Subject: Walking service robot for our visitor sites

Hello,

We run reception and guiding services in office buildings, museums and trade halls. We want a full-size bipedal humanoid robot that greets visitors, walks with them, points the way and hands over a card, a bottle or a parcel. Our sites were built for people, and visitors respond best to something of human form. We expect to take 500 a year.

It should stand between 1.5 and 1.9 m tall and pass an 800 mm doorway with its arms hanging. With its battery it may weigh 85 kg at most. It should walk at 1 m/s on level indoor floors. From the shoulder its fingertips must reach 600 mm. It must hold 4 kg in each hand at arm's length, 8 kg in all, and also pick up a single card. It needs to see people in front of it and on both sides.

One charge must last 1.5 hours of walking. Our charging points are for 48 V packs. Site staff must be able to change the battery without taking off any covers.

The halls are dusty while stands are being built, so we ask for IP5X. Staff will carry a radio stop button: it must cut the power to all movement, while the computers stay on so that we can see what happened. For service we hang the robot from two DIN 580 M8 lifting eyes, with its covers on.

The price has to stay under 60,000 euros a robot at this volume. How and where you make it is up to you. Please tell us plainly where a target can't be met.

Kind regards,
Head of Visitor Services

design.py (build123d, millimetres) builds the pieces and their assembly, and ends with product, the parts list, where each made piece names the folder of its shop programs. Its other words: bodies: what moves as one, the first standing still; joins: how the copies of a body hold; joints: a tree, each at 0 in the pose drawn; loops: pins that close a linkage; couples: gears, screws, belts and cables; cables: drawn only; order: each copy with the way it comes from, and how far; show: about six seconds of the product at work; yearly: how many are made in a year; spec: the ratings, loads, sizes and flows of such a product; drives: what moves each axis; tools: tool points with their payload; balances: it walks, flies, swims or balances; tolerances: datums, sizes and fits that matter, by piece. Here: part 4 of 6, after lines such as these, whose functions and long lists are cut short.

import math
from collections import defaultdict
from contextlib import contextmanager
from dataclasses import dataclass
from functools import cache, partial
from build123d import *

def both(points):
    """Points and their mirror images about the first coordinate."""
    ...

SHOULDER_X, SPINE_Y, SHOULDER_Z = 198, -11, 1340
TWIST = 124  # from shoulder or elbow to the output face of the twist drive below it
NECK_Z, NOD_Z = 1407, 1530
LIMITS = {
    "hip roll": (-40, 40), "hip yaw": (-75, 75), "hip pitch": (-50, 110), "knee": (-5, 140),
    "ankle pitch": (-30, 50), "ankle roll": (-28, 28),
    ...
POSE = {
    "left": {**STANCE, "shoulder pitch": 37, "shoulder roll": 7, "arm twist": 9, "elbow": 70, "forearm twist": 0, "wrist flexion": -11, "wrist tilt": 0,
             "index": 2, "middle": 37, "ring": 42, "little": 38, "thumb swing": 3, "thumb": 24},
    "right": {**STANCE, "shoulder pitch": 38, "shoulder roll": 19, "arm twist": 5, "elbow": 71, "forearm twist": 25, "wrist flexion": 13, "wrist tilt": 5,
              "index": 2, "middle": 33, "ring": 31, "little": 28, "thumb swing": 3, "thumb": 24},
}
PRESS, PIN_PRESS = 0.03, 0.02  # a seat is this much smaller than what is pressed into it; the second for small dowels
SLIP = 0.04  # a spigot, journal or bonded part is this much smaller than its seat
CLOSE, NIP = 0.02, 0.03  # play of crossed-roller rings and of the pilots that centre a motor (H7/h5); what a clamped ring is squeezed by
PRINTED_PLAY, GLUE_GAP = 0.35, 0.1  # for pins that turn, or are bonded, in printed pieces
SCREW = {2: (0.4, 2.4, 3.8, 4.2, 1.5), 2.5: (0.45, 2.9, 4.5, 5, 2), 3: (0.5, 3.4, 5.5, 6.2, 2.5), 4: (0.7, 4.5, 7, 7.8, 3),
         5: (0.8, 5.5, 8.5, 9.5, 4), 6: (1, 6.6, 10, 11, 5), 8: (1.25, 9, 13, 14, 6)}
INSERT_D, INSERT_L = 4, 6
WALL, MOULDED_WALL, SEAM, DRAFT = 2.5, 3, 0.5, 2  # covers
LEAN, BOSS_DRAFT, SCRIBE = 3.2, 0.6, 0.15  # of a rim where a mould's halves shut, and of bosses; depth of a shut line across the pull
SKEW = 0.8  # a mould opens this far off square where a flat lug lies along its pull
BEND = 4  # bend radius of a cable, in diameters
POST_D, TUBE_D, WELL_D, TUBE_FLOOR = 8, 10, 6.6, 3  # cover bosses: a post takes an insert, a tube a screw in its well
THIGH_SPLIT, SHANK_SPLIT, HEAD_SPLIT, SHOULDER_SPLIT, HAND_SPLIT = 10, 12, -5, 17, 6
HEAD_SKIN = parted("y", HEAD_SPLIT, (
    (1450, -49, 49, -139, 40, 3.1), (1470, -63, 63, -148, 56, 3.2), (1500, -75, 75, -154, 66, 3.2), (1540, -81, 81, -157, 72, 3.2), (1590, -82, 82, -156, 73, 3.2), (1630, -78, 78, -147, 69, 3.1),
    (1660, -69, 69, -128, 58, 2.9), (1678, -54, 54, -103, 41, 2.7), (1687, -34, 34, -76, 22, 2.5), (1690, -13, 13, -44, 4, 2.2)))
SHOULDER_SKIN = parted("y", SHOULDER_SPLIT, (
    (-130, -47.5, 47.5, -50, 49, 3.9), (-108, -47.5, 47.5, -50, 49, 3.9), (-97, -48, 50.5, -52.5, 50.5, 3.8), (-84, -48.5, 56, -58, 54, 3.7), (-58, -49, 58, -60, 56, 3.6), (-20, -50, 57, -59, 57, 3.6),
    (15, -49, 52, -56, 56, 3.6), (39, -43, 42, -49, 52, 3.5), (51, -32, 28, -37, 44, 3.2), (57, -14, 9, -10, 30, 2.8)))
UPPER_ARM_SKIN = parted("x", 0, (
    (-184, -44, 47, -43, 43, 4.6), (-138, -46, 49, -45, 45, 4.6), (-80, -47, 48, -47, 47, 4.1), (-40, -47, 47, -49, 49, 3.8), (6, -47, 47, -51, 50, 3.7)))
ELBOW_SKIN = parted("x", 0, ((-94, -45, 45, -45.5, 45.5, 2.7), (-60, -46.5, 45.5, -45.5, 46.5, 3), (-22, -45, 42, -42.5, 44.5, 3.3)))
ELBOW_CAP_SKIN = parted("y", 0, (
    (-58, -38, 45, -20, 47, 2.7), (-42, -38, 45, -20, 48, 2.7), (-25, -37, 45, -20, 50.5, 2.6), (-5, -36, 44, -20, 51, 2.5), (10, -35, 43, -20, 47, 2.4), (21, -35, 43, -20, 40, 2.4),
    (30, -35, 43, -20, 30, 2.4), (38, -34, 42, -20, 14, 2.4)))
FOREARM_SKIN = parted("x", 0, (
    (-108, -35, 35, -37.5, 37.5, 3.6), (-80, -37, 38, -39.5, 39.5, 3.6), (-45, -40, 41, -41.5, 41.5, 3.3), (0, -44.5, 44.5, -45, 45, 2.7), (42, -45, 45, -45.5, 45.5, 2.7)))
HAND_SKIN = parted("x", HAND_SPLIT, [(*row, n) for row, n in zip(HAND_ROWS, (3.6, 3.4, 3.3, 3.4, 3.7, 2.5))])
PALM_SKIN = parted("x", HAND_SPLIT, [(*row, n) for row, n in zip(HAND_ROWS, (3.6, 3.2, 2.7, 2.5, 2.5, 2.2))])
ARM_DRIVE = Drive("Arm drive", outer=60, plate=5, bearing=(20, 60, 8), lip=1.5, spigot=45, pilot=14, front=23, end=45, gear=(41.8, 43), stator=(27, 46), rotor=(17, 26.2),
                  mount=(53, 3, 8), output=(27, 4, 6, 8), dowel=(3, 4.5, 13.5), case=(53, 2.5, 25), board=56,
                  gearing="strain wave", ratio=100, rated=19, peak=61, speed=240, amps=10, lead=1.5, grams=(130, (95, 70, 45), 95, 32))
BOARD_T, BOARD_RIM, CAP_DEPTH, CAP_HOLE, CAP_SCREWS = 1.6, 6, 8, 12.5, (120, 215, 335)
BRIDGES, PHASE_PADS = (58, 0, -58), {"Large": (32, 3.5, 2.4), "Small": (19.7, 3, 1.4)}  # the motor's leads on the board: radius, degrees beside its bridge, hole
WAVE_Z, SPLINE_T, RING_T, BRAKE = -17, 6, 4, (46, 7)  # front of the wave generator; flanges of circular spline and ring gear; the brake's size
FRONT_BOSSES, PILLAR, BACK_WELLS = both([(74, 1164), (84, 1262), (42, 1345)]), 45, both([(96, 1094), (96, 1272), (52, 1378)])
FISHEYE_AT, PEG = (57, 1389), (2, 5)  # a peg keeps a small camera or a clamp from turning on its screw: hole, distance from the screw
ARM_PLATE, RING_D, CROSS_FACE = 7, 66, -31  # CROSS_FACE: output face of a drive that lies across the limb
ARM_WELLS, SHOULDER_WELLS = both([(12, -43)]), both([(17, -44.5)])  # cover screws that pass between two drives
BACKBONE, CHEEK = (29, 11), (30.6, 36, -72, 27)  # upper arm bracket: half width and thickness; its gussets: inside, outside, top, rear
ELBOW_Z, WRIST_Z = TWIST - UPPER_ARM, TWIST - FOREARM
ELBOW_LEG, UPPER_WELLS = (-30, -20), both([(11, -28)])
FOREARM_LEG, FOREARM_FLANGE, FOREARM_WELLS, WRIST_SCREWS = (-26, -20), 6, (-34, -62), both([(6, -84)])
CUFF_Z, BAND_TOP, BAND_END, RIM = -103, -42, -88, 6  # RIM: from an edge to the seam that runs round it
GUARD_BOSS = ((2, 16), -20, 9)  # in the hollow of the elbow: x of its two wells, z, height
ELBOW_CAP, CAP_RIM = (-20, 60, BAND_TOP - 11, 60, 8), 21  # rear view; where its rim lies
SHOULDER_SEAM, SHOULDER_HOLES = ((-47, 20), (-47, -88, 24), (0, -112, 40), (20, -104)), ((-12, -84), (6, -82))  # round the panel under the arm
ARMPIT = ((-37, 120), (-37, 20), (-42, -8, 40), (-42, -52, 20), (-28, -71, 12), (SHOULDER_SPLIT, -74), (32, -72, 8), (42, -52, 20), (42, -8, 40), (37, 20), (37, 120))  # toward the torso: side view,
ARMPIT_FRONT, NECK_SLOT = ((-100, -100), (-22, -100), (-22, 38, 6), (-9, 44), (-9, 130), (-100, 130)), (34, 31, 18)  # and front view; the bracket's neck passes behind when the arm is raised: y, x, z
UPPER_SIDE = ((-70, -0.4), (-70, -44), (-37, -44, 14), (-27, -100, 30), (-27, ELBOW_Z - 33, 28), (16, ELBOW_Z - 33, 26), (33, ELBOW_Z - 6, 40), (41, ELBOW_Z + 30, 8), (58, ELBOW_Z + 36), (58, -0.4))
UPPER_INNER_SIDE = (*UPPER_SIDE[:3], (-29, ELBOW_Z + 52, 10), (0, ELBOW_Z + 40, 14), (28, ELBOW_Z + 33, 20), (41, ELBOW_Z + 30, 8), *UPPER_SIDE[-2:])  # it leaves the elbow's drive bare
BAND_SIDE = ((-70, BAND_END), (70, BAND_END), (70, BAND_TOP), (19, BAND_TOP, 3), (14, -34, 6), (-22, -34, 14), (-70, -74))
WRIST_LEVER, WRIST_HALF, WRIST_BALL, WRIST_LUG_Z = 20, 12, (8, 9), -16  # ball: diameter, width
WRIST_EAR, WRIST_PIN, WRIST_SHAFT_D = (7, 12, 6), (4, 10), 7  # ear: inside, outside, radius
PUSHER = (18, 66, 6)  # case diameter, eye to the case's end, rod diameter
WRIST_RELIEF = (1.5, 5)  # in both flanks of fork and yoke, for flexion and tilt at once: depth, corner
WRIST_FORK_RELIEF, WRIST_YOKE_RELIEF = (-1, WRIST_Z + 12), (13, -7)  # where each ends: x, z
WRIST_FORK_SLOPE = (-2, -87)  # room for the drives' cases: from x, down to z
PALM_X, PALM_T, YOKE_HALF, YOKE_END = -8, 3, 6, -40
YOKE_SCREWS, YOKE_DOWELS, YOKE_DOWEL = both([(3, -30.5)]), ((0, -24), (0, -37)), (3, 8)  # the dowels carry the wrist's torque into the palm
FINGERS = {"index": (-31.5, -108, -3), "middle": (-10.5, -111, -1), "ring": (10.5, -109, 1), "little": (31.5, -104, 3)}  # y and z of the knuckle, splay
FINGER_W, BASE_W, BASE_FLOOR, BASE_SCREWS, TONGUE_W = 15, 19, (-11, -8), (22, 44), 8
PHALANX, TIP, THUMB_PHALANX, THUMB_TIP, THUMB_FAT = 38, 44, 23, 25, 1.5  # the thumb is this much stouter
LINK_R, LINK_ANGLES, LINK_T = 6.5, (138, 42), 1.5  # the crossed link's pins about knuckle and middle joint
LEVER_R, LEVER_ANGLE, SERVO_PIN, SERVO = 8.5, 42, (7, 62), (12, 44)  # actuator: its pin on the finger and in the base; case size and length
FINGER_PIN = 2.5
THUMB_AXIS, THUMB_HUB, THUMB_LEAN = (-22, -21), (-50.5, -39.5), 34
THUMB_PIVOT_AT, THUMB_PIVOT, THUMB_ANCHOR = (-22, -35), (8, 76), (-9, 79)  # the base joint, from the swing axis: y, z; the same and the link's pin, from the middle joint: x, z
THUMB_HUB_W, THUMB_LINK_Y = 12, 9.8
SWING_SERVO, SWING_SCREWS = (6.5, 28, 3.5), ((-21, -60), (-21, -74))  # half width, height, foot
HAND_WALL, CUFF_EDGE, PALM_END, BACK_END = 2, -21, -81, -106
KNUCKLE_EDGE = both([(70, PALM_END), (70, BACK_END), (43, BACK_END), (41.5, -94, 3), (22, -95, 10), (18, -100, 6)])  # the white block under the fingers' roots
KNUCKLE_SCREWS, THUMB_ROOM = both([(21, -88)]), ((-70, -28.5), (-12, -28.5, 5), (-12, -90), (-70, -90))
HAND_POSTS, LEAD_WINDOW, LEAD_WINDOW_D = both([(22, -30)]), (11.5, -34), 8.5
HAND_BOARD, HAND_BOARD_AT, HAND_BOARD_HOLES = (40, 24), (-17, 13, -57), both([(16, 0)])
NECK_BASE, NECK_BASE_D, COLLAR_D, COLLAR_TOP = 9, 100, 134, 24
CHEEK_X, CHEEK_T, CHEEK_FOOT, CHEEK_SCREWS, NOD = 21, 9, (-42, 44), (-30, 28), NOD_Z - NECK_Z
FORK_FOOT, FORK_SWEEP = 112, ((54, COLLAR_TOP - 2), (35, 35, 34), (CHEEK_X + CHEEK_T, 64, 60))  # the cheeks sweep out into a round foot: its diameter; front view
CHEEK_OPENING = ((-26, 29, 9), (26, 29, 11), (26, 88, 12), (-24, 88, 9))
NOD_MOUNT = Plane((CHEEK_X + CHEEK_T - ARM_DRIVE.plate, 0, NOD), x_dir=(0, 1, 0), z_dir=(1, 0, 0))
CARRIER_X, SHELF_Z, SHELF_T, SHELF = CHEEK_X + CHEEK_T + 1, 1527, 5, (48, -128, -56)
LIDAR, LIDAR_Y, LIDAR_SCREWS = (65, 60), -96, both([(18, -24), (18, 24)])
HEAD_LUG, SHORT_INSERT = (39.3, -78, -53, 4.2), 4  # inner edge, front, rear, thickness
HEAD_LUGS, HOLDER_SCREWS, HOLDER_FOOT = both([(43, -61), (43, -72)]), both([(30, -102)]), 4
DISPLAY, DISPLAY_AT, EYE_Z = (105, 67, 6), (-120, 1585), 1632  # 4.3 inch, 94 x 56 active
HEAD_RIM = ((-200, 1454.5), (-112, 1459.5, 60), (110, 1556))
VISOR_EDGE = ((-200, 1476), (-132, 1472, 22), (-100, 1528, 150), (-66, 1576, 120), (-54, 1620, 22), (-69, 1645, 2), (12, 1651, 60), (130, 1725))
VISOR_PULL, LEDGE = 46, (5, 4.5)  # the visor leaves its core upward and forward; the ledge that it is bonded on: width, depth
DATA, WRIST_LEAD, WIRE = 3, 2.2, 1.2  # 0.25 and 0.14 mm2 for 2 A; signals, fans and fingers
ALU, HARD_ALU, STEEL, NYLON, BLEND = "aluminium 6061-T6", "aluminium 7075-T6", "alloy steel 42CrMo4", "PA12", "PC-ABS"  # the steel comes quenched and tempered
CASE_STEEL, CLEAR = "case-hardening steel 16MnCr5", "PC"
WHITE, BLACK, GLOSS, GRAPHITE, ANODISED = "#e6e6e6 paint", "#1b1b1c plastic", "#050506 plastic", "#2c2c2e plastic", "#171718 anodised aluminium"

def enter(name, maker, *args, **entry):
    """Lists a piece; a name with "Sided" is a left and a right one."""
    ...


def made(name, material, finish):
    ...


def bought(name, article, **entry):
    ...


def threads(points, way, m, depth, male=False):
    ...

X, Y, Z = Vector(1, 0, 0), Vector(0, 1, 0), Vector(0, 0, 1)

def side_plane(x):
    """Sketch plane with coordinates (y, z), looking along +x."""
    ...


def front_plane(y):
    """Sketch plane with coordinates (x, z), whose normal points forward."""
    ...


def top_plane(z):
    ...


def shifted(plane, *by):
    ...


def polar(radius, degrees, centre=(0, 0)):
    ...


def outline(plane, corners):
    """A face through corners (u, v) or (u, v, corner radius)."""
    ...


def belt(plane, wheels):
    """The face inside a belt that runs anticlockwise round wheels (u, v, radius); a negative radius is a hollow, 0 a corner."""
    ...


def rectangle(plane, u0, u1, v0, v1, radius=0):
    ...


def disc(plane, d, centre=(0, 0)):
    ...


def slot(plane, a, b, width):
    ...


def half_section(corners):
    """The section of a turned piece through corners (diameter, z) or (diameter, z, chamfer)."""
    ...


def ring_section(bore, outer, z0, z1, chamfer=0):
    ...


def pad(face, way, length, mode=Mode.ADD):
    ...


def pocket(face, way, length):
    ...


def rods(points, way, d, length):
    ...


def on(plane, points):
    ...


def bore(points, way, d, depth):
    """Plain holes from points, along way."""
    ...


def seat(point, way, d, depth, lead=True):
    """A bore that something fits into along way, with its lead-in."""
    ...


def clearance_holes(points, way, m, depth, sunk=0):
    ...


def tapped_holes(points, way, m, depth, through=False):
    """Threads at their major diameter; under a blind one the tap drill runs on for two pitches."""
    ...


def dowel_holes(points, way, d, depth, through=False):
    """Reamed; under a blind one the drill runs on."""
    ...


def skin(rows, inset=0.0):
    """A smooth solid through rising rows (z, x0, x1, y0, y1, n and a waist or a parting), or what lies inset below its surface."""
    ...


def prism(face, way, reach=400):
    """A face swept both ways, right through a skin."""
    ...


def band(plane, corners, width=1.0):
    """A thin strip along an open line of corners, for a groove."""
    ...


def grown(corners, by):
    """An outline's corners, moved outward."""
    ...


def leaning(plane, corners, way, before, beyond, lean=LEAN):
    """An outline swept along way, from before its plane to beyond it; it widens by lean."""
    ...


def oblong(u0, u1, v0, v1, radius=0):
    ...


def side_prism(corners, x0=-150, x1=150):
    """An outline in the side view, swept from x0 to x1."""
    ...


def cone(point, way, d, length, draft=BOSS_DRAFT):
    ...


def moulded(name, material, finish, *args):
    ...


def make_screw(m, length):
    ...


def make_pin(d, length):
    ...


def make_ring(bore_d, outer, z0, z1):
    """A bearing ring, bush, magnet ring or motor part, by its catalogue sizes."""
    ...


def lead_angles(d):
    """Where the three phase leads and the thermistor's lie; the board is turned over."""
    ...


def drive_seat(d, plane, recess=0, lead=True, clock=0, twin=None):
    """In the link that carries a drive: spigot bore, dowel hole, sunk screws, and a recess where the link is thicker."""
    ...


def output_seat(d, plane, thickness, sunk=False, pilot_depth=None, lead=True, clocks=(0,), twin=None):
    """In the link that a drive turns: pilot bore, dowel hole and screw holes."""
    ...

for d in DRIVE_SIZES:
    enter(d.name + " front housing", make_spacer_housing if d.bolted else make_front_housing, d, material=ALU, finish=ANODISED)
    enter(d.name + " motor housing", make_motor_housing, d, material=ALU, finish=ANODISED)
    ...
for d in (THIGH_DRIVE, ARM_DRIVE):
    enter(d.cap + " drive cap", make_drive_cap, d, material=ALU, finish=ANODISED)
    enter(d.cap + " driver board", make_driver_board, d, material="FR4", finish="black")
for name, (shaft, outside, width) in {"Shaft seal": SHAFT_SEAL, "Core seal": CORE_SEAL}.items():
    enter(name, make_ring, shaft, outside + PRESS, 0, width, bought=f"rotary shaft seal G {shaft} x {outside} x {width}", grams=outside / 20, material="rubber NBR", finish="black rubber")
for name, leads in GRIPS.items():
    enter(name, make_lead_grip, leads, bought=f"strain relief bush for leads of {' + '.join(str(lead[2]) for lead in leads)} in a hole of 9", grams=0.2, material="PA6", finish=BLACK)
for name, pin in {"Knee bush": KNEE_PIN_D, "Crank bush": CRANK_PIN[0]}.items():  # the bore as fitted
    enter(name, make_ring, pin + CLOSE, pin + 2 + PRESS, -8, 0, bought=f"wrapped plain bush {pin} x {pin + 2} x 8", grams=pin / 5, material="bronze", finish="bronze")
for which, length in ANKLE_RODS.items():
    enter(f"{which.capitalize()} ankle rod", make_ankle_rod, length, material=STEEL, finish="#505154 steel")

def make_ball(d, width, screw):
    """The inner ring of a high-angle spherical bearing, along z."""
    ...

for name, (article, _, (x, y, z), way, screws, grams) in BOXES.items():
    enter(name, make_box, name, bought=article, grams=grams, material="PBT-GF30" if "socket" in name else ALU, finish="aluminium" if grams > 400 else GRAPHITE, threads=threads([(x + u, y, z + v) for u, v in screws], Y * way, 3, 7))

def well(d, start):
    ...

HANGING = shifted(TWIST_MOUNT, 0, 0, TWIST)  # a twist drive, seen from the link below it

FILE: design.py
@made("Forearm bracket", HARD_ALU, ANODISED)
def make_forearm_bracket():
    face, thickness = side_plane(FOREARM_LEG[0]), FOREARM_LEG[1] - FOREARM_LEG[0]
    with BuildPart() as part:
        pad(outline(Plane.XY, [(FOREARM_LEG[0], -18), (12, -18, 10), (WRIST_LEVER + 5, -WRIST_HALF - 1, 2), (WRIST_LEVER + 5, WRIST_HALF + 1, 2), (12, 18, 10), (FOREARM_LEG[0], 18)]), -Z, FOREARM_FLANGE)
        pad(outline(face, both([(WRIST_HALF, -90, 4), (18, -30, 40), (18, -FOREARM_FLANGE)])), X, thickness)
        pad(rectangle(side_plane(WRIST_LEVER - 4), -WRIST_HALF, WRIST_HALF, WRIST_LUG_Z - 4, -FOREARM_FLANGE), X, 8)
        output_seat(ARM_DRIVE, HANGING.rotated((0, 0, 90)), FOREARM_FLANGE)
        for s in (1, -1):
            tapped_holes([(WRIST_LEVER, s * WRIST_HALF, WRIST_LUG_Z)], -Y * s, 3, 8)
        clearance_holes(on(face, [*WRIST_SCREWS, *[(0, z) for z in FOREARM_WELLS]]), X, 3, thickness)
    return part.part


def relieve_flanks(half, *window):
    """A shallow step in the faces at y = half and -half; window: from x to x, from z to z."""
    depth, corner = WRIST_RELIEF
    for s in (1, -1):
        pocket(rectangle(front_plane(s * half), *window, corner), -Y * s, depth)

@made("Wrist fork", HARD_ALU, ANODISED)
def make_wrist_fork():
    """It is cut back where a drive swings in over it, with the hand bent back and tilted."""
    (inside, outside, r), (crest, shoulder), (edge, low) = WRIST_EAR, WRIST_FORK_SLOPE, WRIST_FORK_RELIEF
    with BuildPart() as part:
        pad(outline(front_plane(outside), [(FOREARM_LEG[1], -78), (FOREARM_LEG[1], -90), (-r, -93, 4), (-r, WRIST_Z - r, r - 0.01), (r, WRIST_Z - r, r - 0.01),
                                           (r, shoulder, 4), (crest, -78, 4)]), -Y, 2 * outside)
        relieve_flanks(outside, edge, WRIST_LEVER, low, WRIST_LUG_Z)
        pocket(outline(side_plane(-r - 6), both([(inside, WRIST_Z - 10), (inside, WRIST_Z + 18, 4)])), X, 2 * r + 6)
        bore([(0, outside, WRIST_Z)], -Y, WRIST_PIN[0] + SLIP, 2 * outside)
        tapped_holes(on(side_plane(FOREARM_LEG[1]), WRIST_SCREWS), X, 3, 9)
    return part.part


@made("Wrist cross", STEEL, "steel")
def make_wrist_cross():
    half = WRIST_EAR[0] - 0.1
    with BuildPart() as part:
        pad(outline(top_plane(-4), both([(4, -half), (half, -4), (half, 4), (4, half)])), Z, 8)
        for way in (X, Y):
            bore([way * half], -way, WRIST_PIN[0] - PIN_PRESS, 2 * half)
    return part.part


PUSHER_NAME = "linear actuator 48 V, 150 N rated, 300 N peak, 40 mm stroke, with encoder, driver and ball ends"


def pusher_eye(z):
    """A spherical eye about y."""
    pad(disc(front_plane(1.5), 12, (0, z)), -Y, 3)
    add(Solid.make_sphere(WRIST_BALL[0] / 2 + SLIP).moved(Pos(0, 0, z)), mode=Mode.SUBTRACT)


@bought("Wrist drive case", PUSHER_NAME, material=ALU, grams=70, finish=GRAPHITE)
def make_wrist_drive_case():
    with BuildPart() as part:
        revolve(half_section([(0, -9), (PUSHER[0], -9, 4), (PUSHER[0], -PUSHER[1], 1), (PUSHER[2] + 0.1, -PUSHER[1]), (PUSHER[2] + 0.1, -16), (0, -16)]), Axis.Z)
        pad(rectangle(front_plane(1.5), -3.5, 3.5, -10, -4.5), -Y, 3)
        pusher_eye(0)
    return part.part


@bought("Wrist drive rod", PUSHER_NAME, material="steel", grams=14, finish="steel")
def make_wrist_drive_rod():
    """z = 0 is its eye."""
    with BuildPart() as part:
        revolve(half_section([(0, 9), (PUSHER[2], 9, 1), (PUSHER[2], 64), (0, 64)]), Axis.Z)
        pad(rectangle(front_plane(1.5), -2, 2, 4.5, 10), -Y, 3)
        pusher_eye(0)
    return part.part


enter("Wrist drive ball", make_ball, *WRIST_BALL, 3, grams=2, finish="steel", material="steel", bought=PUSHER_NAME)


# ---------------------------------------------------------------- arm covers
def half_room(way, seam=0.0):
    return Solid.extrude(disc(Plane(way * (seam + SEAM / 2), z_dir=way), 900), way * 200)


def shoulder_body(inset):
    """Its flat top falls off to front and rear."""
    top = SHOULDER_SKIN[-1][0] - 0.2 - inset
    return skin(SHOULDER_SKIN, inset) & side_prism([(-90, top - 3), (SHOULDER_SPLIT, top), (110, top - 2.5), (110, -200), (-90, -200)])


def shoulder_half(pull):
    face = front_plane(SHOULDER_SPLIT + pull.Y * SEAM / 2)
    extent = leaning(front_plane(pull.Y * 50), oblong(-100, 100, -TWIST + 0.4, 100), pull, abs(pull.Y * 50 - face.origin.Y), 70)
    return extent - (side_prism(ARMPIT) & leaning(face, ARMPIT_FRONT, pull, 5, 70, -LEAN))


@moulded("Sided shoulder front cover", BLEND, WHITE)
def make_shoulder_front_cover(cover):
    with BuildPart() as part:
        cover.shell(shoulder_body, -Y, shoulder_half(-Y))
        cover.groove(Solid.extrude(band(side_plane(-20), SHOULDER_SEAM), -X * 60))
        cover.posts(on(front_plane(-CROSS_FACE - PILLAR), SHOULDER_WELLS))
        bore(on(side_plane(-40), SHOULDER_HOLES), -X, 5, 12)
    return part.part


@moulded("Sided shoulder back cover", BLEND, WHITE)
def make_shoulder_back_cover(cover):
    y, x, z = NECK_SLOT
    with BuildPart() as part:
        cover.shell(shoulder_body, Y, shoulder_half(Y) - leaning(front_plane(y), oblong(-110, x, z, 140), Y, 25, 0, -LEAN))
        cover.tubes(on(front_plane(BACKBONE[1] - CROSS_FACE), SHOULDER_WELLS))
    return part.part


def arm_half(corners, pull):
    """One side of a limb, inside an outline that holds at the crown."""
    return leaning(side_plane(pull.X * 47), corners, pull, 47 - SEAM / 2, 70)


def upper_arm_cover(cover, pull, extent):
    cover.shell(UPPER_ARM_SKIN, pull, extent)
    cover.groove(prism(band(Plane.YZ, [(-70, -33), (-29, -33, 20), (-12, -98)]), X, 100))


@moulded("Sided upper arm inner cover", BLEND, WHITE)
def make_upper_arm_inner_cover(cover):
    with BuildPart() as part:
        upper_arm_cover(cover, -X, arm_half(UPPER_INNER_SIDE, -X))
        cover.posts(on(side_plane(ELBOW_LEG[0]), UPPER_WELLS))
    return part.part


@moulded("Sided upper arm outer cover", BLEND, WHITE)
def make_upper_arm_outer_cover(cover):
    with BuildPart() as part:
        upper_arm_cover(cover, X, arm_half(UPPER_SIDE, X))
        cover.tubes(on(side_plane(ELBOW_LEG[1]), UPPER_WELLS))
    return part.part


@made("Sided biceps guard", NYLON, BLACK)
def make_biceps_guard():
    """It closes the hollow of the elbow, behind the covers' window."""
    leg = ELBOW_LEG[1]
    with BuildPart() as part:
        pad(outline(top_plane(-ARM_PLATE - 1), [(leg, -17), (leg, -22, 2), (40, -22, 14), (40, -4), (38, -4), (38, -20, 12), (leg + 3, -20), (leg + 3, -17)]), -Z, 96)
        for z in (-44, -50, -56):  # ribs
            pad(slot(top_plane(z), (leg + 4, -21.5), (26, -21.5), 3), -Z, 3)
        wells, z, height = GUARD_BOSS
        pad(slot(front_plane(-22), *[(x, z) for x in wells], height), -Y, 2)
        bore([(x, -24, z) for x in wells], Y, 4, 2)
        bore(on(side_plane(leg + 4), UPPER_WELLS), X, TUBE_D + 2, 80)
    return part.part


@moulded("Sided elbow inner cover", BLEND, WHITE)
def make_elbow_inner_cover(cover):
    """Its screws go right through the bracket, into two pillars on the outer half."""
    with BuildPart() as part:
        cover.shell(ELBOW_SKIN, -X, arm_half(BAND_SIDE, -X))
        cover.tubes(on(side_plane(CROSS_FACE - ARM_PLATE), ARM_WELLS))
    return part.part


@moulded("Sided elbow outer cover", BLEND, WHITE)
def make_elbow_outer_cover(cover):
    with BuildPart() as part:
        cover.shell(ELBOW_SKIN, X, arm_half(BAND_SIDE, X))
        cover.groove(prism(band(Plane.YZ, [(y, z - RIM - 1, *r) for y, z, *r in BAND_SIDE[2:-1]] + [(-40, -59)]), X, 100))
        cover.posts(on(side_plane(CROSS_FACE + PILLAR), ARM_WELLS), depth=SHORT_INSERT + 0.4)
    return part.part


def elbow_cap_body(inset):
    """Its lower end steps in, to lie under the band."""
    band_room = leaning(front_plane(32), oblong(-70, 70, -90, BAND_TOP + SEAM + inset), Y, 18, 42)
    return skin(ELBOW_CAP_SKIN, inset) - (band_room - skin(ELBOW_SKIN, WALL + GLUE_GAP + inset))


@moulded("Sided elbow guard", BLEND, BLACK)
def make_elbow_guard(cover):
    """A rounded cap over the point of the elbow; its tongue is bonded under the band."""
    extent = leaning(front_plane(45), oblong(*ELBOW_CAP), Y, 45 - CAP_RIM, 50)
    with BuildPart() as part:
        cover.shell(elbow_cap_body, Y, extent.cut(*rods([(-50, 0, 0)], X, ARM_DRIVE.outer + 3, 130)))
    return part.part


def forearm_cover(cover, pull):
    cover.shell(FOREARM_SKIN, pull, arm_half(oblong(-80, 80, CUFF_Z - 1, TWIST + BAND_END - 0.5), pull))
    cover.groove(Solid.extrude(band(front_plane(10), [(-60, -66), (60, -66)]), Y * 50))
    cover.groove(prism(band(Plane.YZ, [(-60, CUFF_Z + RIM), (60, CUFF_Z + RIM)]), X, 100))


@moulded("Sided forearm inner cover", BLEND, WHITE)
def make_forearm_inner_cover(cover):
    with BuildPart() as part:
        forearm_cover(cover, -X)
        cover.posts([(FOREARM_LEG[0], 0, z) for z in FOREARM_WELLS])
    return part.part


@moulded("Sided forearm outer cover", BLEND, WHITE)
def make_forearm_outer_cover(cover):
    with BuildPart() as part:
        forearm_cover(cover, X)
        cover.tubes([(FOREARM_LEG[1], 0, z) for z in FOREARM_WELLS])
    return part.part


# ---------------------------------------------------------------- hand
LINK_FIXED, LINK_MOVING, LEVER_PIN = polar(LINK_R, LINK_ANGLES[0]), polar(LINK_R, LINK_ANGLES[1]), polar(LEVER_R, LEVER_ANGLE)
THUMB_LINK_L = math.dist(THUMB_ANCHOR, LEVER_PIN)
KNUCKLE_X = PALM_X + PALM_T - BASE_FLOOR[0]


def link_length(phalanx):
    return math.dist(LINK_FIXED, (LINK_MOVING[0], LINK_MOVING[1] - phalanx))


def across(points, half):
    return on(front_plane(half), points)


@made("Wrist yoke", HARD_ALU, ANODISED)
def make_wrist_yoke():
    """Its ears are narrower than its body, so that they tilt between the fork's at any flexion."""
    (inside, outside, r), (edge, low) = WRIST_EAR, WRIST_YOKE_RELIEF
    palm = PALM_X + PALM_T
    with BuildPart() as part:
        pad(outline(front_plane(YOKE_HALF), [(palm, YOKE_END), (palm + 9, YOKE_END), (palm + 9, -22, 6), (WRIST_LEVER + 5, -5, 5), (WRIST_LEVER + 5, 5, 4.9), (inside, 5), (inside, -13, 3), (-inside, -13, 3),
                                             (-inside, 5), (-outside, 5), (-outside, -20, 4), (palm, -20)]), -Y, 2 * YOKE_HALF)
        relieve_flanks(YOKE_HALF, -outside - r, edge, low, outside)
        bore([(-outside, 0, 0)], X, WRIST_PIN[0] + SLIP, outside + WRIST_LEVER + 5)
        seat((WRIST_LEVER, YOKE_HALF, 0), -Y, WRIST_SHAFT_D, 2 * YOKE_HALF)
        tapped_holes(on(side_plane(palm), YOKE_SCREWS), X, 3, 9, through=True)
        dowel_holes(on(side_plane(palm), YOKE_DOWELS), X, YOKE_DOWEL[0] - PIN_PRESS, YOKE_DOWEL[1] - PALM_T)
    return part.part


@made("Wrist shaft", STEEL, "steel")
def make_wrist_shaft():
    with BuildPart() as part:
        revolve(half_section([(0, -WRIST_HALF), (WRIST_SHAFT_D + PRESS, -WRIST_HALF, 0.5), (WRIST_SHAFT_D + PRESS, WRIST_HALF, 0.5), (0, WRIST_HALF)]), Axis.Z)
        for s in (1, -1):
            tapped_holes([(0, 0, s * WRIST_HALF)], -Z * s, 3, 8)
    return part.part


def finger_seat(name):
    y, z, splay = FINGERS[name]
    return Pos(KNUCKLE_X, y, z) * Rot(splay / 2, 0, 0)


def base_screws(place, x):
    return [(place * Pos(x, 0, z)).position for z in BASE_SCREWS]


@made("Sided palm plate", HARD_ALU, ANODISED)
def make_palm_plate():
    face = side_plane(PALM_X)
    with BuildPart() as part:
        pad(outline(face, both([(39, -94, 4), (39, -46, 10), (27, -27, 6), (12, -21, 4)])), X, PALM_T)
        clearance_holes(on(face, YOKE_SCREWS), X, 3, PALM_T)
        dowel_holes(on(face, YOKE_DOWELS), X, YOKE_DOWEL[0] + CLOSE, PALM_T, through=True)
        clearance_holes(on(face, HAND_POSTS), X, 3, PALM_T)
        for name in FINGERS:
            clearance_holes(base_screws(finger_seat(name), BASE_FLOOR[0]), -X, 2.5, PALM_T)
        tapped_holes(on(face, SWING_SCREWS), X, 2.5, PALM_T, through=True)
        tapped_holes(on(face, KNUCKLE_SCREWS), X, 3, PALM_T, through=True)
        bore(on(face, [LEAD_WINDOW]), X, LEAD_WINDOW_D, PALM_T)
    return part.part


enter("Palm bush", make_ring, 7, LEAD_WINDOW_D - GLUE_GAP, -PALM_T, 0, bought="nylon cable bush 7 x 8.4 x 3", grams=0.1, material="PA6", finish=BLACK)


@made("Finger base", HARD_ALU, ANODISED)
def make_finger_base():
    half = BASE_W / 2
    with BuildPart() as part:
        pad(outline(front_plane(half), [(BASE_FLOOR[0], 10), (-8, -5.5, 3), (5, -5.5, 5), (5, 46, 10), (10.5, 56, 4), (10.5, 66, 3), (BASE_FLOOR[0], 66)]), -Y, BASE_W)
        pocket(rectangle(side_plane(BASE_FLOOR[1]), -FINGER_W / 2 - 0.2, FINGER_W / 2 + 0.2, -10, 70), X, 30)
        pocket(rectangle(side_plane(BASE_FLOOR[0]), -FINGER_W / 2 - 0.2, FINGER_W / 2 + 0.2, -20, 14, 2.5), X, 30)
        bore(across([(0, 0), LINK_FIXED, SERVO_PIN], half), -Y, FINGER_PIN - PIN_PRESS, BASE_W)
        tapped_holes(base_screws(Location(), BASE_FLOOR[0]), X, 2.5, BASE_FLOOR[1] - BASE_FLOOR[0], through=True)
    return part.part


def finger_body(rows):
    return skin(tuple((z, x0, x1, -half, half, 3.4) for z, x0, x1, half in rows))


def knuckle(length):
    """What finger and thumb share at the knuckle: a hub, the lever, a slot for the actuator's rod."""
    half = FINGER_W / 2
    pad(belt(front_plane(half), [(0, 0, 4.2), (-3.5, -length, 0), (7, -length, 0), (*LEVER_PIN, 2.8)]), -Y, FINGER_W)
    pocket(outline(front_plane(1.7), [(2.6, -7), (20, -7), (20, 20), (-8, 20), (-8, 2.6), (2.6, 2.6)]), -Y, 3.4)
    bore(across([(0, 0)], half), -Y, FINGER_PIN + PRINTED_PLAY, FINGER_W)
    bore(across([LEVER_PIN], half), -Y, FINGER_PIN + GLUE_GAP, FINGER_W)


def make_phalanx(length, fat):
    half = FINGER_W / 2
    with BuildPart() as part:
        add(finger_body(((2 - length, -7.5, 8.5, 7.7 + fat / 2), (-3 - length / 2, -8.5, 9.5 + fat, 8.4 + fat), (-9, -8, 9.5 + fat, 7.5 + fat / 2))))
        if fat:  # it curls in between the cheeks of its base
            for s in (1, -1):
                pocket(disc(front_plane(s * half), 27), Y * s, 3)
        pocket(outline(front_plane(20), [(-20, -length + 15), (-3, -length + 5), (-3, -length - 9), (-20, -length - 9)]), -Y, 40)
        pad(slot(front_plane(half), (0, -length), (1, 8 - length), 10), -Y, FINGER_W)
        knuckle(11)
        pocket(outline(front_plane(TONGUE_W / 2 + 0.2), [(-20, 15 - length), (-4, 9.5 - length), (20, 9.5 - length), (20, -10 - length), (-20, -10 - length)]), -Y, TONGUE_W + 0.4)
        pocket(outline(front_plane(1.1), [(-12, 8), (-1.6, 8), (-1.6, -1.5), (1.5, -4), (7.2, 12 - length), (8, -length - 9), (-12, -length - 9)]), -Y, 2.2)  # the link's way
        pocket(slot(front_plane(1.1), LINK_FIXED, (LINK_MOVING[0], LINK_MOVING[1] - length), 3.4), -Y, 2.2)
        stop = polar(LINK_R, LINK_ANGLES[0] + LIMITS["index"][1])
        pocket(slot(front_plane(10), stop, polar(LINK_R, 195), FINGER_PIN + 0.8), -Y, 20)  # the link's pin, with the finger closed
        bore(across([(0, -length)], half), -Y, FINGER_PIN + GLUE_GAP, FINGER_W)
    return part.part


enter("Phalanx", make_phalanx, PHALANX, 0, material=NYLON, finish=GRAPHITE)
enter("Thumb phalanx", make_phalanx, THUMB_PHALANX, THUMB_FAT, material=NYLON, finish=BLACK)


PAD_END, PAD_START = 1, -14  # from the tip, where thumb and index pinch; from the joint


def make_fingertip(length, fat):
    rows = ((-length, -3.5, 0.5, 2.5), (1.5 - length, -5.3, 2.6, 4.6), (6 - length, -6.5, 4.6, 6.2), (-2 - length / 2, -6.5, 6.6, 7), (-6.5, -6, 7.5, 7.3))
    with BuildPart() as part:
        add(finger_body([(z, x0, x1 + fat / 2, half + fat) for z, x0, x1, half in rows]))
        pad(belt(front_plane(TONGUE_W / 2), [(0, 0, 4.2), (-4, -8, 0), (6, -8, 0), (*LINK_MOVING, 2.6)]), -Y, TONGUE_W)
        pocket(outline(front_plane(1.1), [(-8, 10), (-8, -3), (2.2, -3), (2.2, -7), (10, -9), (10, 10)]), -Y, 2.2)
        pocket(rectangle(side_plane(-5), -12, 12, -length - 8, PAD_START + 0.2), -X, 5)
        bore(across([(0, 0)], TONGUE_W / 2), -Y, FINGER_PIN + PRINTED_PLAY, TONGUE_W)
        bore(across([LINK_MOVING], TONGUE_W / 2), -Y, FINGER_PIN + GLUE_GAP, TONGUE_W)
    return part.part


def pad_corners(length):
    return both([(4.6, PAD_END - length, 4.5), (5.2, PAD_START, 1.5)])


def make_finger_pad(length):
    with BuildPart() as part:
        pad(outline(side_plane(-5), pad_corners(length)), -X, 2)
    return part.part


def make_finger_link(length):
    with BuildPart() as part:
        pad(belt(Plane.XY, [(0, 0, 2.3), (6, -4.3, -3), (length - 6, -4.3, -3), (length, 0, 2.3), (length - 6, 4.3, -3), (6, 4.3, -3)]), Z, LINK_T)
        bore([(0, 0, 0), (length, 0, 0)], Z, FINGER_PIN + SLIP, LINK_T)
    return part.part


# A finger's and a thumb's pieces: phalanx, tip, pad, link
DIGITS = {False: ("Phalanx", "Fingertip", "Finger pad", "Finger link"), True: ("Thumb phalanx", "Thumb tip", "Thumb pad", "Thumb link")}
for (_, tip_name, pad_name, link_name), phalanx, tip_length, fat in zip(DIGITS.values(), (PHALANX, THUMB_PHALANX), (TIP, THUMB_TIP), (0, THUMB_FAT)):
    enter(tip_name, make_fingertip, tip_length, fat, material=NYLON, finish=BLACK)
    enter(pad_name, make_finger_pad, tip_length, material="rubber NBR", finish="black rubber")
    enter(link_name, make_finger_link, link_length(phalanx), material="stainless steel 304", finish="steel")
enter("Thumb base link", make_finger_link, THUMB_LINK_L, material="stainless steel 304", finish="steel")


SERVO_NAME = "micro linear actuator 12 V 0.4 A 120 N, 14 mm stroke, with screw, encoder and driver"


@bought("Finger actuator case", SERVO_NAME, grams=17, material=ALU, finish="aluminium")
def make_finger_actuator_case():
    with BuildPart() as part:
        pad(rectangle(top_plane(-4), -SERVO[0] / 2 - 1, SERVO[0] / 2 - 1, -SERVO[0] / 2, SERVO[0] / 2, 1.5), -Z, SERVO[1] - 4)
        pad(slot(front_plane(FINGER_W / 2), (0, 0), (0, -4), 5), -Y, FINGER_W)
        bore(across([(0, 0)], FINGER_W / 2), -Y, FINGER_PIN + SLIP, FINGER_W)
        bore([(0, 0, -SERVO[1])], Z, 3.1, 30)
    return part.part


@bought("Finger actuator rod", SERVO_NAME, grams=3, material="steel", finish="steel")
def make_finger_actuator_rod():
    with BuildPart() as part:
        revolve(ring_section(0, 3, 1.5, 36), Axis.Z)
        pad(disc(front_plane(1.55), 4.8), -Y, 3.1)
        bore(across([(0, 0)], 1.55), -Y, FINGER_PIN + SLIP, 3.1)
    return part.part


SWING_NAME = "micro servo actuator 12 V 1 N m, with gearbox, encoder and driver"


@bought("Sided thumb servo case", SWING_NAME, grams=24, material=ALU, finish=GRAPHITE)
def make_thumb_servo_case():
    (x, y), top, (half, height, foot) = THUMB_AXIS, THUMB_HUB[0] - 0.5, SWING_SERVO
    with BuildPart() as part:
        pad(outline(top_plane(top), [(x - half, y - half, 6), (PALM_X, y - half), (PALM_X, y + half), (x - half, y + half, 2)]), -Z, height)
        bore([(x, y, top)], -Z, 5.1, 5)
        clearance_holes(on(side_plane(PALM_X), SWING_SCREWS), -X, 2.5, 30)
        bore(on(side_plane(PALM_X - foot), SWING_SCREWS), -X, SCREW[2.5][3], 30)
    return part.part


@bought("Thumb servo shaft", SWING_NAME, grams=3, material="steel", finish="steel")
def make_thumb_servo_shaft():
    with BuildPart() as part:
        revolve(ring_section(0, 5, THUMB_HUB[0] - 5.4, THUMB_HUB[1]), Axis.Z)
        pocket(rectangle(top_plane(THUMB_HUB[0]), -3, 3, 2, 4), Z, 20)
    return part.part


# the thumb's finger base with the thumb straight, seen from its swing axis: it points to -y and curls toward -z
THUMB_SEAT = Pos(0, *THUMB_PIVOT_AT) * Rot(THUMB_LEAN, 0, 0) * Plane((0, -THUMB_PIVOT[1], -THUMB_PIVOT[0]), x_dir=(0, 0, 1), z_dir=(0, 1, 0)).location


@made("Thumb hub", HARD_ALU, "aluminium")
def make_thumb_hub():
    """It is bonded on the servo's shaft, and a set screw bears on the flat. It carries the base joint and the link's pin."""
    (low, top), half = THUMB_HUB, THUMB_HUB_W / 2
    pivot, anchor = [tuple(p)[1:] for p in on(Plane(THUMB_SEAT), [(x, 0, z) for x, z in (THUMB_PIVOT, THUMB_ANCHOR)])]
    with BuildPart() as part:
        pad(belt(side_plane(-half), [(*pivot, 4), (*anchor, 3), (5.5, low + 1, 1), (5.5, top - 1, 1)]), X, THUMB_HUB_W)
        bore(on(side_plane(-half), [pivot, anchor]), X, FINGER_PIN - PIN_PRESS, THUMB_HUB_W)
        bore([(0, 0, low)], Z, 5 + SLIP, 30)
        tapped_holes([(0, 6.5, (low + top) / 2)], -Y, 3, 6.5, through=True)
    return part.part


@bought("Set screw", "ISO4026 M3x4", finish="blackened steel")
def make_set_screw():
    with BuildPart() as part:
        revolve(half_section([(0, -4), (3, -4, 0.5), (3, 0, 0.3), (0, 0)]), Axis.Z)
        with BuildSketch():
            RegularPolygon(0.75, 6, major_radius=False)
        extrude(amount=-2, mode=Mode.SUBTRACT)
    return part.part


@made("Thumb root", NYLON, BLACK)
def make_thumb_root():
    """A rounded sleeve on the thumb's finger base, drawn about its knuckle; two ears take the hub between them."""
    half, (x, z), ear = BASE_W / 2, THUMB_PIVOT, THUMB_HUB_W / 2 + 0.25
    with BuildPart() as part:
        add(skin(((5, -13, 16, -13, 13, 5), (16, -15.5, 17.5, -14.5, 14.5, 4), (38, -17, 19, -15.5, 15.5, 3.4), (56, -15.5, 17.5, -14.5, 14.5, 3.8), (67.5, -13.5, 15, -13.2, 13.2, 4.6))))
        for s in (1, -1):
            pad(belt(front_plane(s * ear), [(x, z, 4.5), (1, 66.5, 0), (14, 66.5, 0)]), Y * s, half - ear)
        pocket(rectangle(Plane.XY, BASE_FLOOR[0], 11, -half - 0.2, half + 0.2), Z, 66.2)
        pocket(rectangle(Plane.XY, 0, 14.5, -7.8, 7.8, 2), Z, 54)
        pocket(rectangle(Plane.XY, 0, 13, -7.8, 7.8, 2), Z, 60)
        pocket(rectangle(Plane.XY, -12.5, 10, -THUMB_LINK_Y - LINK_T - 0.3, THUMB_LINK_Y + LINK_T + 0.3) - rectangle(Plane.XY, -13, BASE_FLOOR[0], -half, half), Z, 66.2)
        pocket(rectangle(top_plane(66), -20, 0, -20, 20), Z, 5)  # the link comes out here
        bore(across([THUMB_PIVOT], half), -Y, FINGER_PIN + PRINTED_PLAY, BASE_W)
        bore([(10.8, 0, 50)], Z, 3, 20)  # the actuator's lead
        clearance_holes(base_screws(Location(), BASE_FLOOR[0] - 10), X, 2.5, 10, 8)
    return part.part


def hand_half(corners, pull):
    return leaning(side_plane(HAND_SPLIT + pull.X * 20), corners, pull, 20 - SEAM / 2, 70)


@moulded("Hand back", BLEND, WHITE)
def make_hand_back(cover):
    """Its edge is scalloped over the knuckles."""
    scallops = [c for y in sorted(abs(y) for y, _, _ in FINGERS.values() if y > 0) for c in ((y - 8, BACK_END), (y, BACK_END + 5, 9), (y + 8, BACK_END))]
    with BuildPart() as part:
        cover.shell(HAND_SKIN, X, hand_half(both([*scallops, (70, BACK_END), (70, CUFF_EDGE)]), X), HAND_WALL)
        cover.posts(on(side_plane(PALM_X + PALM_T), HAND_POSTS), 7.5)
    return part.part


@moulded("Knuckle block", BLEND, WHITE)
def make_knuckle_block(cover):
    """The white of the hand's back wraps round both edges to the palm's side."""
    with BuildPart() as part:
        cover.shell(PALM_SKIN, -X, hand_half(KNUCKLE_EDGE, -X), HAND_WALL)
        cover.tubes(on(side_plane(PALM_X), KNUCKLE_SCREWS))
    return part.part


def hand_board_screws(x):
    return [(x, HAND_BOARD_AT[1] + v, HAND_BOARD_AT[2] + u) for u, v in HAND_BOARD_HOLES]


@moulded("Sided palm", BLEND, GRAPHITE)
def make_palm(cover):
    with BuildPart() as part:
        cover.shell(PALM_SKIN, -X, hand_half(oblong(-70, 70, PALM_END - 12, CUFF_EDGE), -X), HAND_WALL)
        cover.opening(leaning(side_plane(HAND_SPLIT - 20), oblong(-80, 80, -130, PALM_END + SEAM), -X, 22, 80))
        cover.opening(leaning(side_plane(PALM_X + 2), THUMB_ROOM, -X, 0, 80))
        cover.tubes(on(side_plane(PALM_X), HAND_POSTS[:1]))
        cover.posts(hand_board_screws(HAND_BOARD_AT[0]), 4.6, 1.7, 5.4)
    return part.part


@made("Hand board", "FR4", "green")
def make_hand_board():
    with BuildPart() as part:
        pad(rectangle(Plane.XY, -HAND_BOARD[0] / 2, HAND_BOARD[0] / 2, -HAND_BOARD[1] / 2, HAND_BOARD[1] / 2, 2), Z, BOARD_T)
        bore(on(Plane.XY, HAND_BOARD_HOLES), Z, 2.4, BOARD_T)
    return part.part


@bought("Tapping screw", "TAPPING 2.2x6.5")
def make_tapping_screw():
    with BuildPart() as part:
        revolve(half_section([(0, -6.5), (0.4, -6.5), (2.2, -4.75), (2.2, 0), (4.2, 0), (4.2, 1.8, 0.7), (0, 1.8)]), Axis.Z)
    return part.part


# ---------------------------------------------------------------- neck and head
def cheek_screws(z):
    return both([(CHEEK_X + CHEEK_T / 2, y, z) for y in CHEEK_SCREWS])


COLLAR_SCREWS = ((0, 36), (0, -36))


@made("Neck base", ALU, ANODISED)
def make_neck_base():
    with BuildPart() as part:
        pad(disc(Plane.XY, NECK_BASE_D), Z, NECK_BASE)
        output_seat(ARM_DRIVE, Plane.XY.offset(-ARM_DRIVE.face), NECK_BASE, sunk=True)
        clearance_holes(cheek_screws(0), Z, 4, NECK_BASE, 4.2)
        tapped_holes(on(Plane.XY, COLLAR_SCREWS), Z, 3, NECK_BASE, through=True)
    return part.part


def make_neck_cheek(s):
    """It sweeps out into its foot. The left one carries the nod drive, whose body passes through the right one."""
    face, wide = side_plane(s * (CHEEK_X + CHEEK_T)), FORK_SWEEP[0][0]
    front = [(CHEEK_X, NECK_BASE), (wide, NECK_BASE), *FORK_SWEEP, (CHEEK_X + CHEEK_T, NOD + 40), (CHEEK_X, NOD + 40)]
    with BuildPart() as part:
        pad(belt(side_plane(s * CHEEK_X), [(0, NOD, 35), (-91.3, 64, -60), (CHEEK_FOOT[0], 24, 0), (CHEEK_FOOT[0], NECK_BASE, 0), (CHEEK_FOOT[1], NECK_BASE, 0), (CHEEK_FOOT[1], 24, 0)]), X * s, wide - CHEEK_X)
        pad(outline(front_plane(-60), [(s * x, *rest) for x, *rest in front]), Y, 120, Mode.INTERSECT)
        pad(disc(Plane.XY, FORK_FOOT), Z, NOD + 40, Mode.INTERSECT)
        pocket(outline(side_plane(s * CHEEK_X), CHEEK_OPENING), X * s, wide)
        tapped_holes([p for p in cheek_screws(NECK_BASE) if p[0] * s > 0], Z, 4, 10)
        if s > 0:
            drive_seat(ARM_DRIVE, NOD_MOUNT, CHEEK_T - ARM_DRIVE.plate)
        else:
            bore(on(face, [(0, NOD)]), X, ARM_DRIVE.outer + 0.6, CHEEK_T)
    return part.part

enter("Left neck cheek", make_neck_cheek, 1, material=ALU, finish=ANODISED)
enter("Right neck cheek", make_neck_cheek, -1, material=ALU, finish=ANODISED)


def collar_body(inset):
    top, rim = COLLAR_TOP - inset, COLLAR_D - 2 * inset
    return Solid.revolve(half_section([(0, NECK_BASE - 1 - inset), (rim + 0.5, NECK_BASE - 1 - inset), (rim, top - 5, 1.5), (rim - 24, top), (0, top)]), 360, Axis.Z)


@moulded("Collar", BLEND, BLACK)
def make_collar(cover):
    """The fork's feet rise through it."""
    with BuildPart() as part:
        cover.shell(collar_body, Z, Solid.extrude(disc(top_plane(NECK_BASE), 300), Z * 80), 2.2)
        for s in (1, -1):
            foot = leaning(top_plane(15), oblong(*sorted((s * (CHEEK_X - 0.3), s * (FORK_SWEEP[0][0] + 0.3))), CHEEK_FOOT[0] - 0.3, CHEEK_FOOT[1] + 0.3), Z, 0, 60)
            cover.opening(foot & cone((0, 0, 14), Z, FORK_FOOT + 0.4, 70, LEAN))
        cover.opening(cone((0, 0, 15), Z, 36, 60, LEAN))
        cover.tubes(on(top_plane(NECK_BASE), COLLAR_SCREWS))
    return part.part


def lidar_screws(z):
    return [(x, LIDAR_Y + y, z) for x, y in LIDAR_SCREWS]


@made("Head carrier", ALU, ANODISED)
def make_head_carrier():
    with BuildPart() as part:
        pad(belt(side_plane(CARRIER_X), [(SPINE_Y, NOD_Z, 22), (-84, SHELF_Z + SHELF_T + 8, 8), (-92, SHELF_Z, 0), (-50, SHELF_Z - 10, -10)]), X, ARM_PLATE)
        pad(outline(top_plane(SHELF_Z), both([(26, SHELF[1], 6), (SHELF[0], SHELF[1] + 34, 10), (SHELF[0], SHELF[2], 6)])), Z, SHELF_T)
        output_seat(ARM_DRIVE, shifted(NOD_MOUNT, 0, SPINE_Y, NECK_Z), ARM_PLATE, lead=False)
        clearance_holes([*lidar_screws(SHELF_Z), *on(top_plane(SHELF_Z), HEAD_LUGS)], Z, 3, SHELF_T)
        tapped_holes(on(top_plane(SHELF_Z), HOLDER_SCREWS), Z, 3, SHELF_T, through=True)
    return part.part


# It looks ahead through the visor, to 55 degrees each way, and down past the open chin; the helmet hides its flanks, which the fisheye cameras watch.
@bought("Lidar", "lidar 360 degrees, 65 x 65 x 60, 12 V 7 W", grams=265, material=ALU, finish=GRAPHITE, threads=threads(lidar_screws(SHELF_Z), -Z, 3, 6))
def make_lidar():
    half = LIDAR[0] / 2
    with BuildPart() as part:
        pad(rectangle(top_plane(SHELF_Z), -half, half, LIDAR_Y - half, LIDAR_Y + half, 8), -Z, LIDAR[1] - 22)
        with Locations((0, LIDAR_Y, SHELF_Z - LIDAR[1] + 22)):
            Sphere(22)
        bore(lidar_screws(SHELF_Z), -Z, 3, 6)
    return part.part


def display_screws(y):
    return both([(46, y, DISPLAY_AT[1] + dz) for dz in (-27, 27)])[::2]


@made("Display holder", NYLON, BLACK)
def make_display_holder():
    low, y = SHELF_Z + SHELF_T, DISPLAY_AT[0]
    with BuildPart() as part:
        pad(outline(front_plane(y), both([(34, low), (52, low + 18, 5), (52, DISPLAY_AT[1] + 34, 5), (12, EYE_Z + 10, 4)])), Y, 3)
        pocket(rectangle(front_plane(y), -30, 30, DISPLAY_AT[1] - 22, DISPLAY_AT[1] + 22, 8), Y, 3)
        pocket(rectangle(front_plane(y), -23, 23, low - 5, low + 5, 2), Y, 3)  # over the lidar's screws
        for s in (1, -1):
            pad(rectangle(top_plane(low), s * 24, s * 36, y, HOLDER_SCREWS[0][1] + 6), Z, HOLDER_FOOT)
            pad(outline(side_plane(s * 34), [(y, low), (HOLDER_SCREWS[0][1] + 6, low), (y + 3, low + 70), (y, low + 70)]), X * s, 2)
        clearance_holes(on(top_plane(low), HOLDER_SCREWS), Z, 3, HOLDER_FOOT)
        clearance_holes([*display_screws(y), (0, y, EYE_Z)], Y, 2.5, 3)
        bore([(0, y, EYE_Z - PEG[1])], Y, PEG[0], 3)
    return part.part


@bought("Display", "display 4.3 inch 800 x 480, 5 V 2 W", grams=70, material="glass", finish=GLOSS, threads=threads(display_screws(DISPLAY_AT[0]), -Y, 2.5, 5))
def make_display():
    (width, height, depth), (y, z) = DISPLAY, DISPLAY_AT
    with BuildPart() as part:
        pad(rectangle(front_plane(y), -width / 2, width / 2, z - height / 2, z + height / 2, 2), -Y, depth)
        bore(display_screws(y), -Y, 2.5, 5)
    return part.part


@bought("Face camera", "camera module 1080p, USB 5 V 1 W", grams=8, material=ALU, finish=GRAPHITE, threads=threads([(0, DISPLAY_AT[0], EYE_Z)], -Y, 2.5, 5))
def make_face_camera():
    with BuildPart() as part:
        pad(rectangle(front_plane(DISPLAY_AT[0]), -9, 9, EYE_Z - 7, EYE_Z + 7, 2), -Y, 6)
        pad(disc(front_plane(DISPLAY_AT[0]), 9, (0, EYE_Z)), -Y, 11)
        bore([(0, DISPLAY_AT[0], EYE_Z)], -Y, 2.5, 5)
        add(rods([(0, DISPLAY_AT[0], EYE_Z - PEG[1])], Y, PEG[0] - GLUE_GAP, 2))
    return part.part


def visor_room(shift=0):
    """All in front of the visor's edge and above it."""
    return side_prism(grown([*VISOR_EDGE, (130, 1900), (-320, 1900), (-320, VISOR_EDGE[0][1] + 7)], -shift), -170, 170)


def under_helmet():
    return side_prism([*HEAD_RIM, (130, 1400), (-200, 1400)])


@moulded("Head shell", BLEND, WHITE)
def make_head_shell(cover):
    """Chin band and cheeks, with a ledge for the visor and two lugs for the carrier. The lugs are drilled for their inserts."""
    (inner, front, rear, thickness), top, (width, depth) = HEAD_LUG, SHELF_Z + SHELF_T, LEDGE
    extent = Solid.extrude(rectangle(front_plane(HEAD_SPLIT - GLUE_GAP / 2), -150, 150, 1410, 1760), -Y * 200) - under_helmet()
    with BuildPart() as part:
        cover.shell(HEAD_SKIN, Vector(0, *polar(1, 180 - SKEW)), extent, room=skin(HEAD_SKIN, WALL) - (visor_room(-2) - skin(HEAD_SKIN, depth)))
        for s in (1, -1):
            lug = leaning(front_plane(rear), oblong(*sorted((s * inner, s * 100)), top - 3, top + thickness - 0.3), -Y, 0, 60, 2 * SKEW)
            cover.boss(lug & Solid.extrude(disc(top_plane(top), 400), Z * 20))
        cover.opening(visor_room() - skin(HEAD_SKIN, WALL + GLUE_GAP))
        cover.opening(visor_room(width))
        cover.opening(leaning(front_plane(front), oblong(-55, 55, top - 4, top + 9), -Y, 0, 60))
        bore(on(top_plane(top), HEAD_LUGS), Z, INSERT_D, thickness + 2)
    return part.part


@moulded("Head back", BLEND, WHITE)
def make_head_back(cover):
    """Parted from the cheeks behind the ears."""
    extent = Solid.extrude(rectangle(front_plane(HEAD_SPLIT + GLUE_GAP / 2), -150, 150, 1410, 1760), Y * 120) - visor_room()
    with BuildPart() as part:
        cover.shell(HEAD_SKIN, Y, extent)
        cover.opening(under_helmet())
    return part.part


@moulded("Visor", CLEAR, GLOSS)
def make_visor(cover):
    """Face and crown are one tinted, polished dome."""
    with BuildPart() as part:
        cover.shell(HEAD_SKIN, Vector(0, *polar(1, 180 - VISOR_PULL)), visor_room(GLUE_GAP))
    return part.part


# ---------------------------------------------------------------- links, joints and the order of assembly
PLACES = defaultdict(list)  # piece: where its copies lie
BODIES, LINKS = defaultdict(list), {}
JOINS, JOINTS, LOOPS, COUPLES, DRIVES, CABLES, TOOLS, GROUPS = [], [], [], [], [], [], [], []
STEPS = [[]]


def rounded(v):
    return [round(c, 5) for c in v]


def facing(point, way, across=None):
    """A place whose z points along way; its x lies along across."""
    return Plane(Vector(point), x_dir=across or (X if abs(Vector(way).X) < 0.9 else Y), z_dir=way).location


class Link:
    """A rigid body. Places are given as on the left side; on the right they are mirrored."""

    def __init__(self, name, frame, side=""):
        self.name, self.frame, self.side, self.seat = f"{side} {name}".strip(), frame, side, Location()

    def kin(self, name):
        return LINKS[f"{self.side} {name}".strip()]

    def handed(self, v):
        v = Vector(v)
        return Vector(-v.X, v.Y, v.Z) if self.side == "right" else v

    def place(self, local):
        p = Plane(local)
        x_dir = self.handed(p.x_dir) * (-1 if self.side == "right" else 1)
        return self.frame * Plane(self.handed(p.origin), x_dir=x_dir, z_dir=self.handed(p.z_dir)).location

    def point(self, p):
        return (self.frame * Pos(self.handed(p))).position

    def way(self, v):
        return self.point(v) - self.point((0, 0, 0))

    def axis(self, v):
        return self.way(v) * (-1 if self.side == "right" else 1)

    def within(self, local=Location(), side=None):
        """The same body, measured from another place or for one side."""
        link = Link("", self.frame, self.side if side is None else side)
        link.name, link.frame = self.name, link.place(local)
        return link

    def joint(self, name, body, seat, kind="hinge", axis=Z, turned=Location(), **more):
        child = Link(body, self.place(seat * turned), self.side)
        child.seat, child.joint_name, LINKS[child.name] = seat, f"{self.side} {name}".strip(), child
        way = child.way(axis) if kind == "slide" else child.axis(axis)
        JOINTS.append({"name": child.joint_name, "type": kind, "on": self.name, "moves": child.name,
                       "at": rounded(child.point((0, 0, 0))), "axis": rounded(way), **more})
        return child

    def hinge(self, name, body, at, axis, angle=None, **more):
        """A hinge at its angle in the stance; a driven one takes its range from LIMITS."""
        angle = POSE.get(self.side, {}).get(name, 0) if angle is None else angle
        if name in LIMITS:
            more["range"] = [limit - angle for limit in LIMITS[name]]
        return self.joint(name, body, at if isinstance(at, Location) else Pos(at), "hinge", axis, Location((0, 0, 0), tuple(axis), angle), **more)

    def add(self, piece, local=Location()):
        piece = piece.replace("Sided", self.side.capitalize())
        PLACES[piece].append(self.place(local))
        BODIES[self.name].append(f"{piece}-{len(PLACES[piece])}")
        return BODIES[self.name][-1]

    def step(self, copies, *moves):
        """Puts copies in; moves lead from their place outward."""
        ways = [self.way(m) for m in moves]
        how = {"path": [rounded(w) for w in ways]} if len(ways) > 1 else {"from": rounded(ways[0].normalized()), "travel": round(ways[0].length, 1)} if ways else {}
        STEPS[-1].append({"put": copies, **how})

    def put(self, piece, local=Location(), *moves, **joins):
        copy = self.add(piece, local)
        self.step([copy], *moves)
        JOINS.extend([copy, other, how] for how, other in joins.items())
        return copy

    def each(self, piece, points, way, travel, **joins):
        """Copies at points that all go in along way."""
        copies = [self.add(piece, facing(p, -way)) for p in points]
        self.step(copies, -way * travel)
        JOINS.extend([copy, other, how] for copy in copies for how, other in joins.items())
        return copies

    def screws(self, m, length, points, way, sunk=0, well=0):
        enter(f"Screw M{m}x{length}", make_screw, m, length, bought=f"ISO4762 M{m}x{length}", finish="blackened steel")
        return self.each(f"Screw M{m}x{length}", [Vector(p) + way * sunk for p in points], way, length + sunk + well + 2)

    def pins(self, d, length, points, way, into, how="press"):
        """Dowel pins, put in along way until their rear ends lie at points."""
        enter(f"Pin {d}x{length}", make_pin, d, length, bought=f"ISO2338 {d}x{length}")
        return self.each(f"Pin {d}x{length}", [Vector(p) + way * length for p in points], way, length + 12, **{how: into})

    def inserts(self, cover, points, way):
        return self.each("Insert M3", points, way, INSERT_L + 2, press=cover)

    @contextmanager
    def aside(self, name, *moves):
        """What is put inside this block is built on the bench and then goes in as one."""
        STEPS.append([])
        yield
        name = f"{self.side} {name}".strip()
        GROUPS.append({"group": name, "steps": STEPS.pop()})
        self.step(["@" + name], *moves)

    def close(self, other, at, axis, **more):
        LOOPS.append({"between": [self.name, other.name], "at": rounded(self.point(at)), "axis": rounded(self.way(axis)), **more})


def cable(d, *runs, finish="black rubber", bend=None):
    """runs: (link, corner, corner, ...); the cable rounds each corner, with the radius bend, or the corner's fourth number, if that is given."""
    corners = [(link, link.point(tuple(p)[:3])) for link, *points in runs for p in points]
    radii = [(*p, bend)[3] for _, *points in runs for p in points]
    legs = [b[1] - a[1] for a, b in zip(corners, corners[1:])]
    through = [(*corners[0], legs[0])]
    for k, (a, b) in enumerate(zip(legs, legs[1:]), 1):
        link, at = corners[k]
        turn = math.tan(math.radians(a.get_angle(b)) / 2)
        reach = min(radii[k] * turn if radii[k] else BEND * d * turn + d, a.length / (1 if k == 1 else 2), b.length / (1 if k == len(legs) - 1 else 2))
        through += [(link, at - a.normalized() * reach, a), (link, at + b.normalized() * reach, b)]
    through.append((*corners[-1], legs[-1]))
    through = [t for t, before in zip(through, [None, *through]) if not before or (t[1] - before[1]).length > 0.05]
    CABLES.append({"d": d, "finish": finish, "through": [[link.name, rounded(p), rounded(way.normalized())] for link, p, way in through]})


def meeting(a, reach_a, b, reach_b, turn=1):
    """The point at these distances from a and b, left of the line from a to b (turn = -1: right of it)."""
    d = math.dist(a, b)
    spread = math.acos((reach_a ** 2 + d ** 2 - reach_b ** 2) / (2 * reach_a * d))
    return polar(reach_a, math.degrees(math.atan2(b[1] - a[1], b[0] - a[0]) + turn * spread), a)


def bearing_of(a, b):
    return math.degrees(math.atan2(b[1] - a[1], b[0] - a[0]))


def seen_from(link, other, p):
    """A point of another link, in this link's coordinates."""
    return link.handed((link.frame.inverse() * Pos(other.point(p))).position)


def motor_leads(d, case):
    """Three phase leads to their pads, and the thermistor's and brake's lead to its socket: along the rear wall's channels, or straight past the brake."""
    for angle, size, colour in zip(lead_angles(d), (d.lead, d.lead, d.lead, WIRE), ("red", "yellow", "blue", "black")):
        end, level = polar(PHASE_PADS[d.cap][0], angle), d.wall - size / 2 - 0.1
        way = [(*polar(d.stator[0] / 2 + 2.5, angle), level), (*end, level)] if d.nested else [(*end, d.wall + BRAKE[1] + 2)]
        cable(size, (case, *way, (*end, d.seat)), finish=colour + " rubber", bend=3.05 * size)
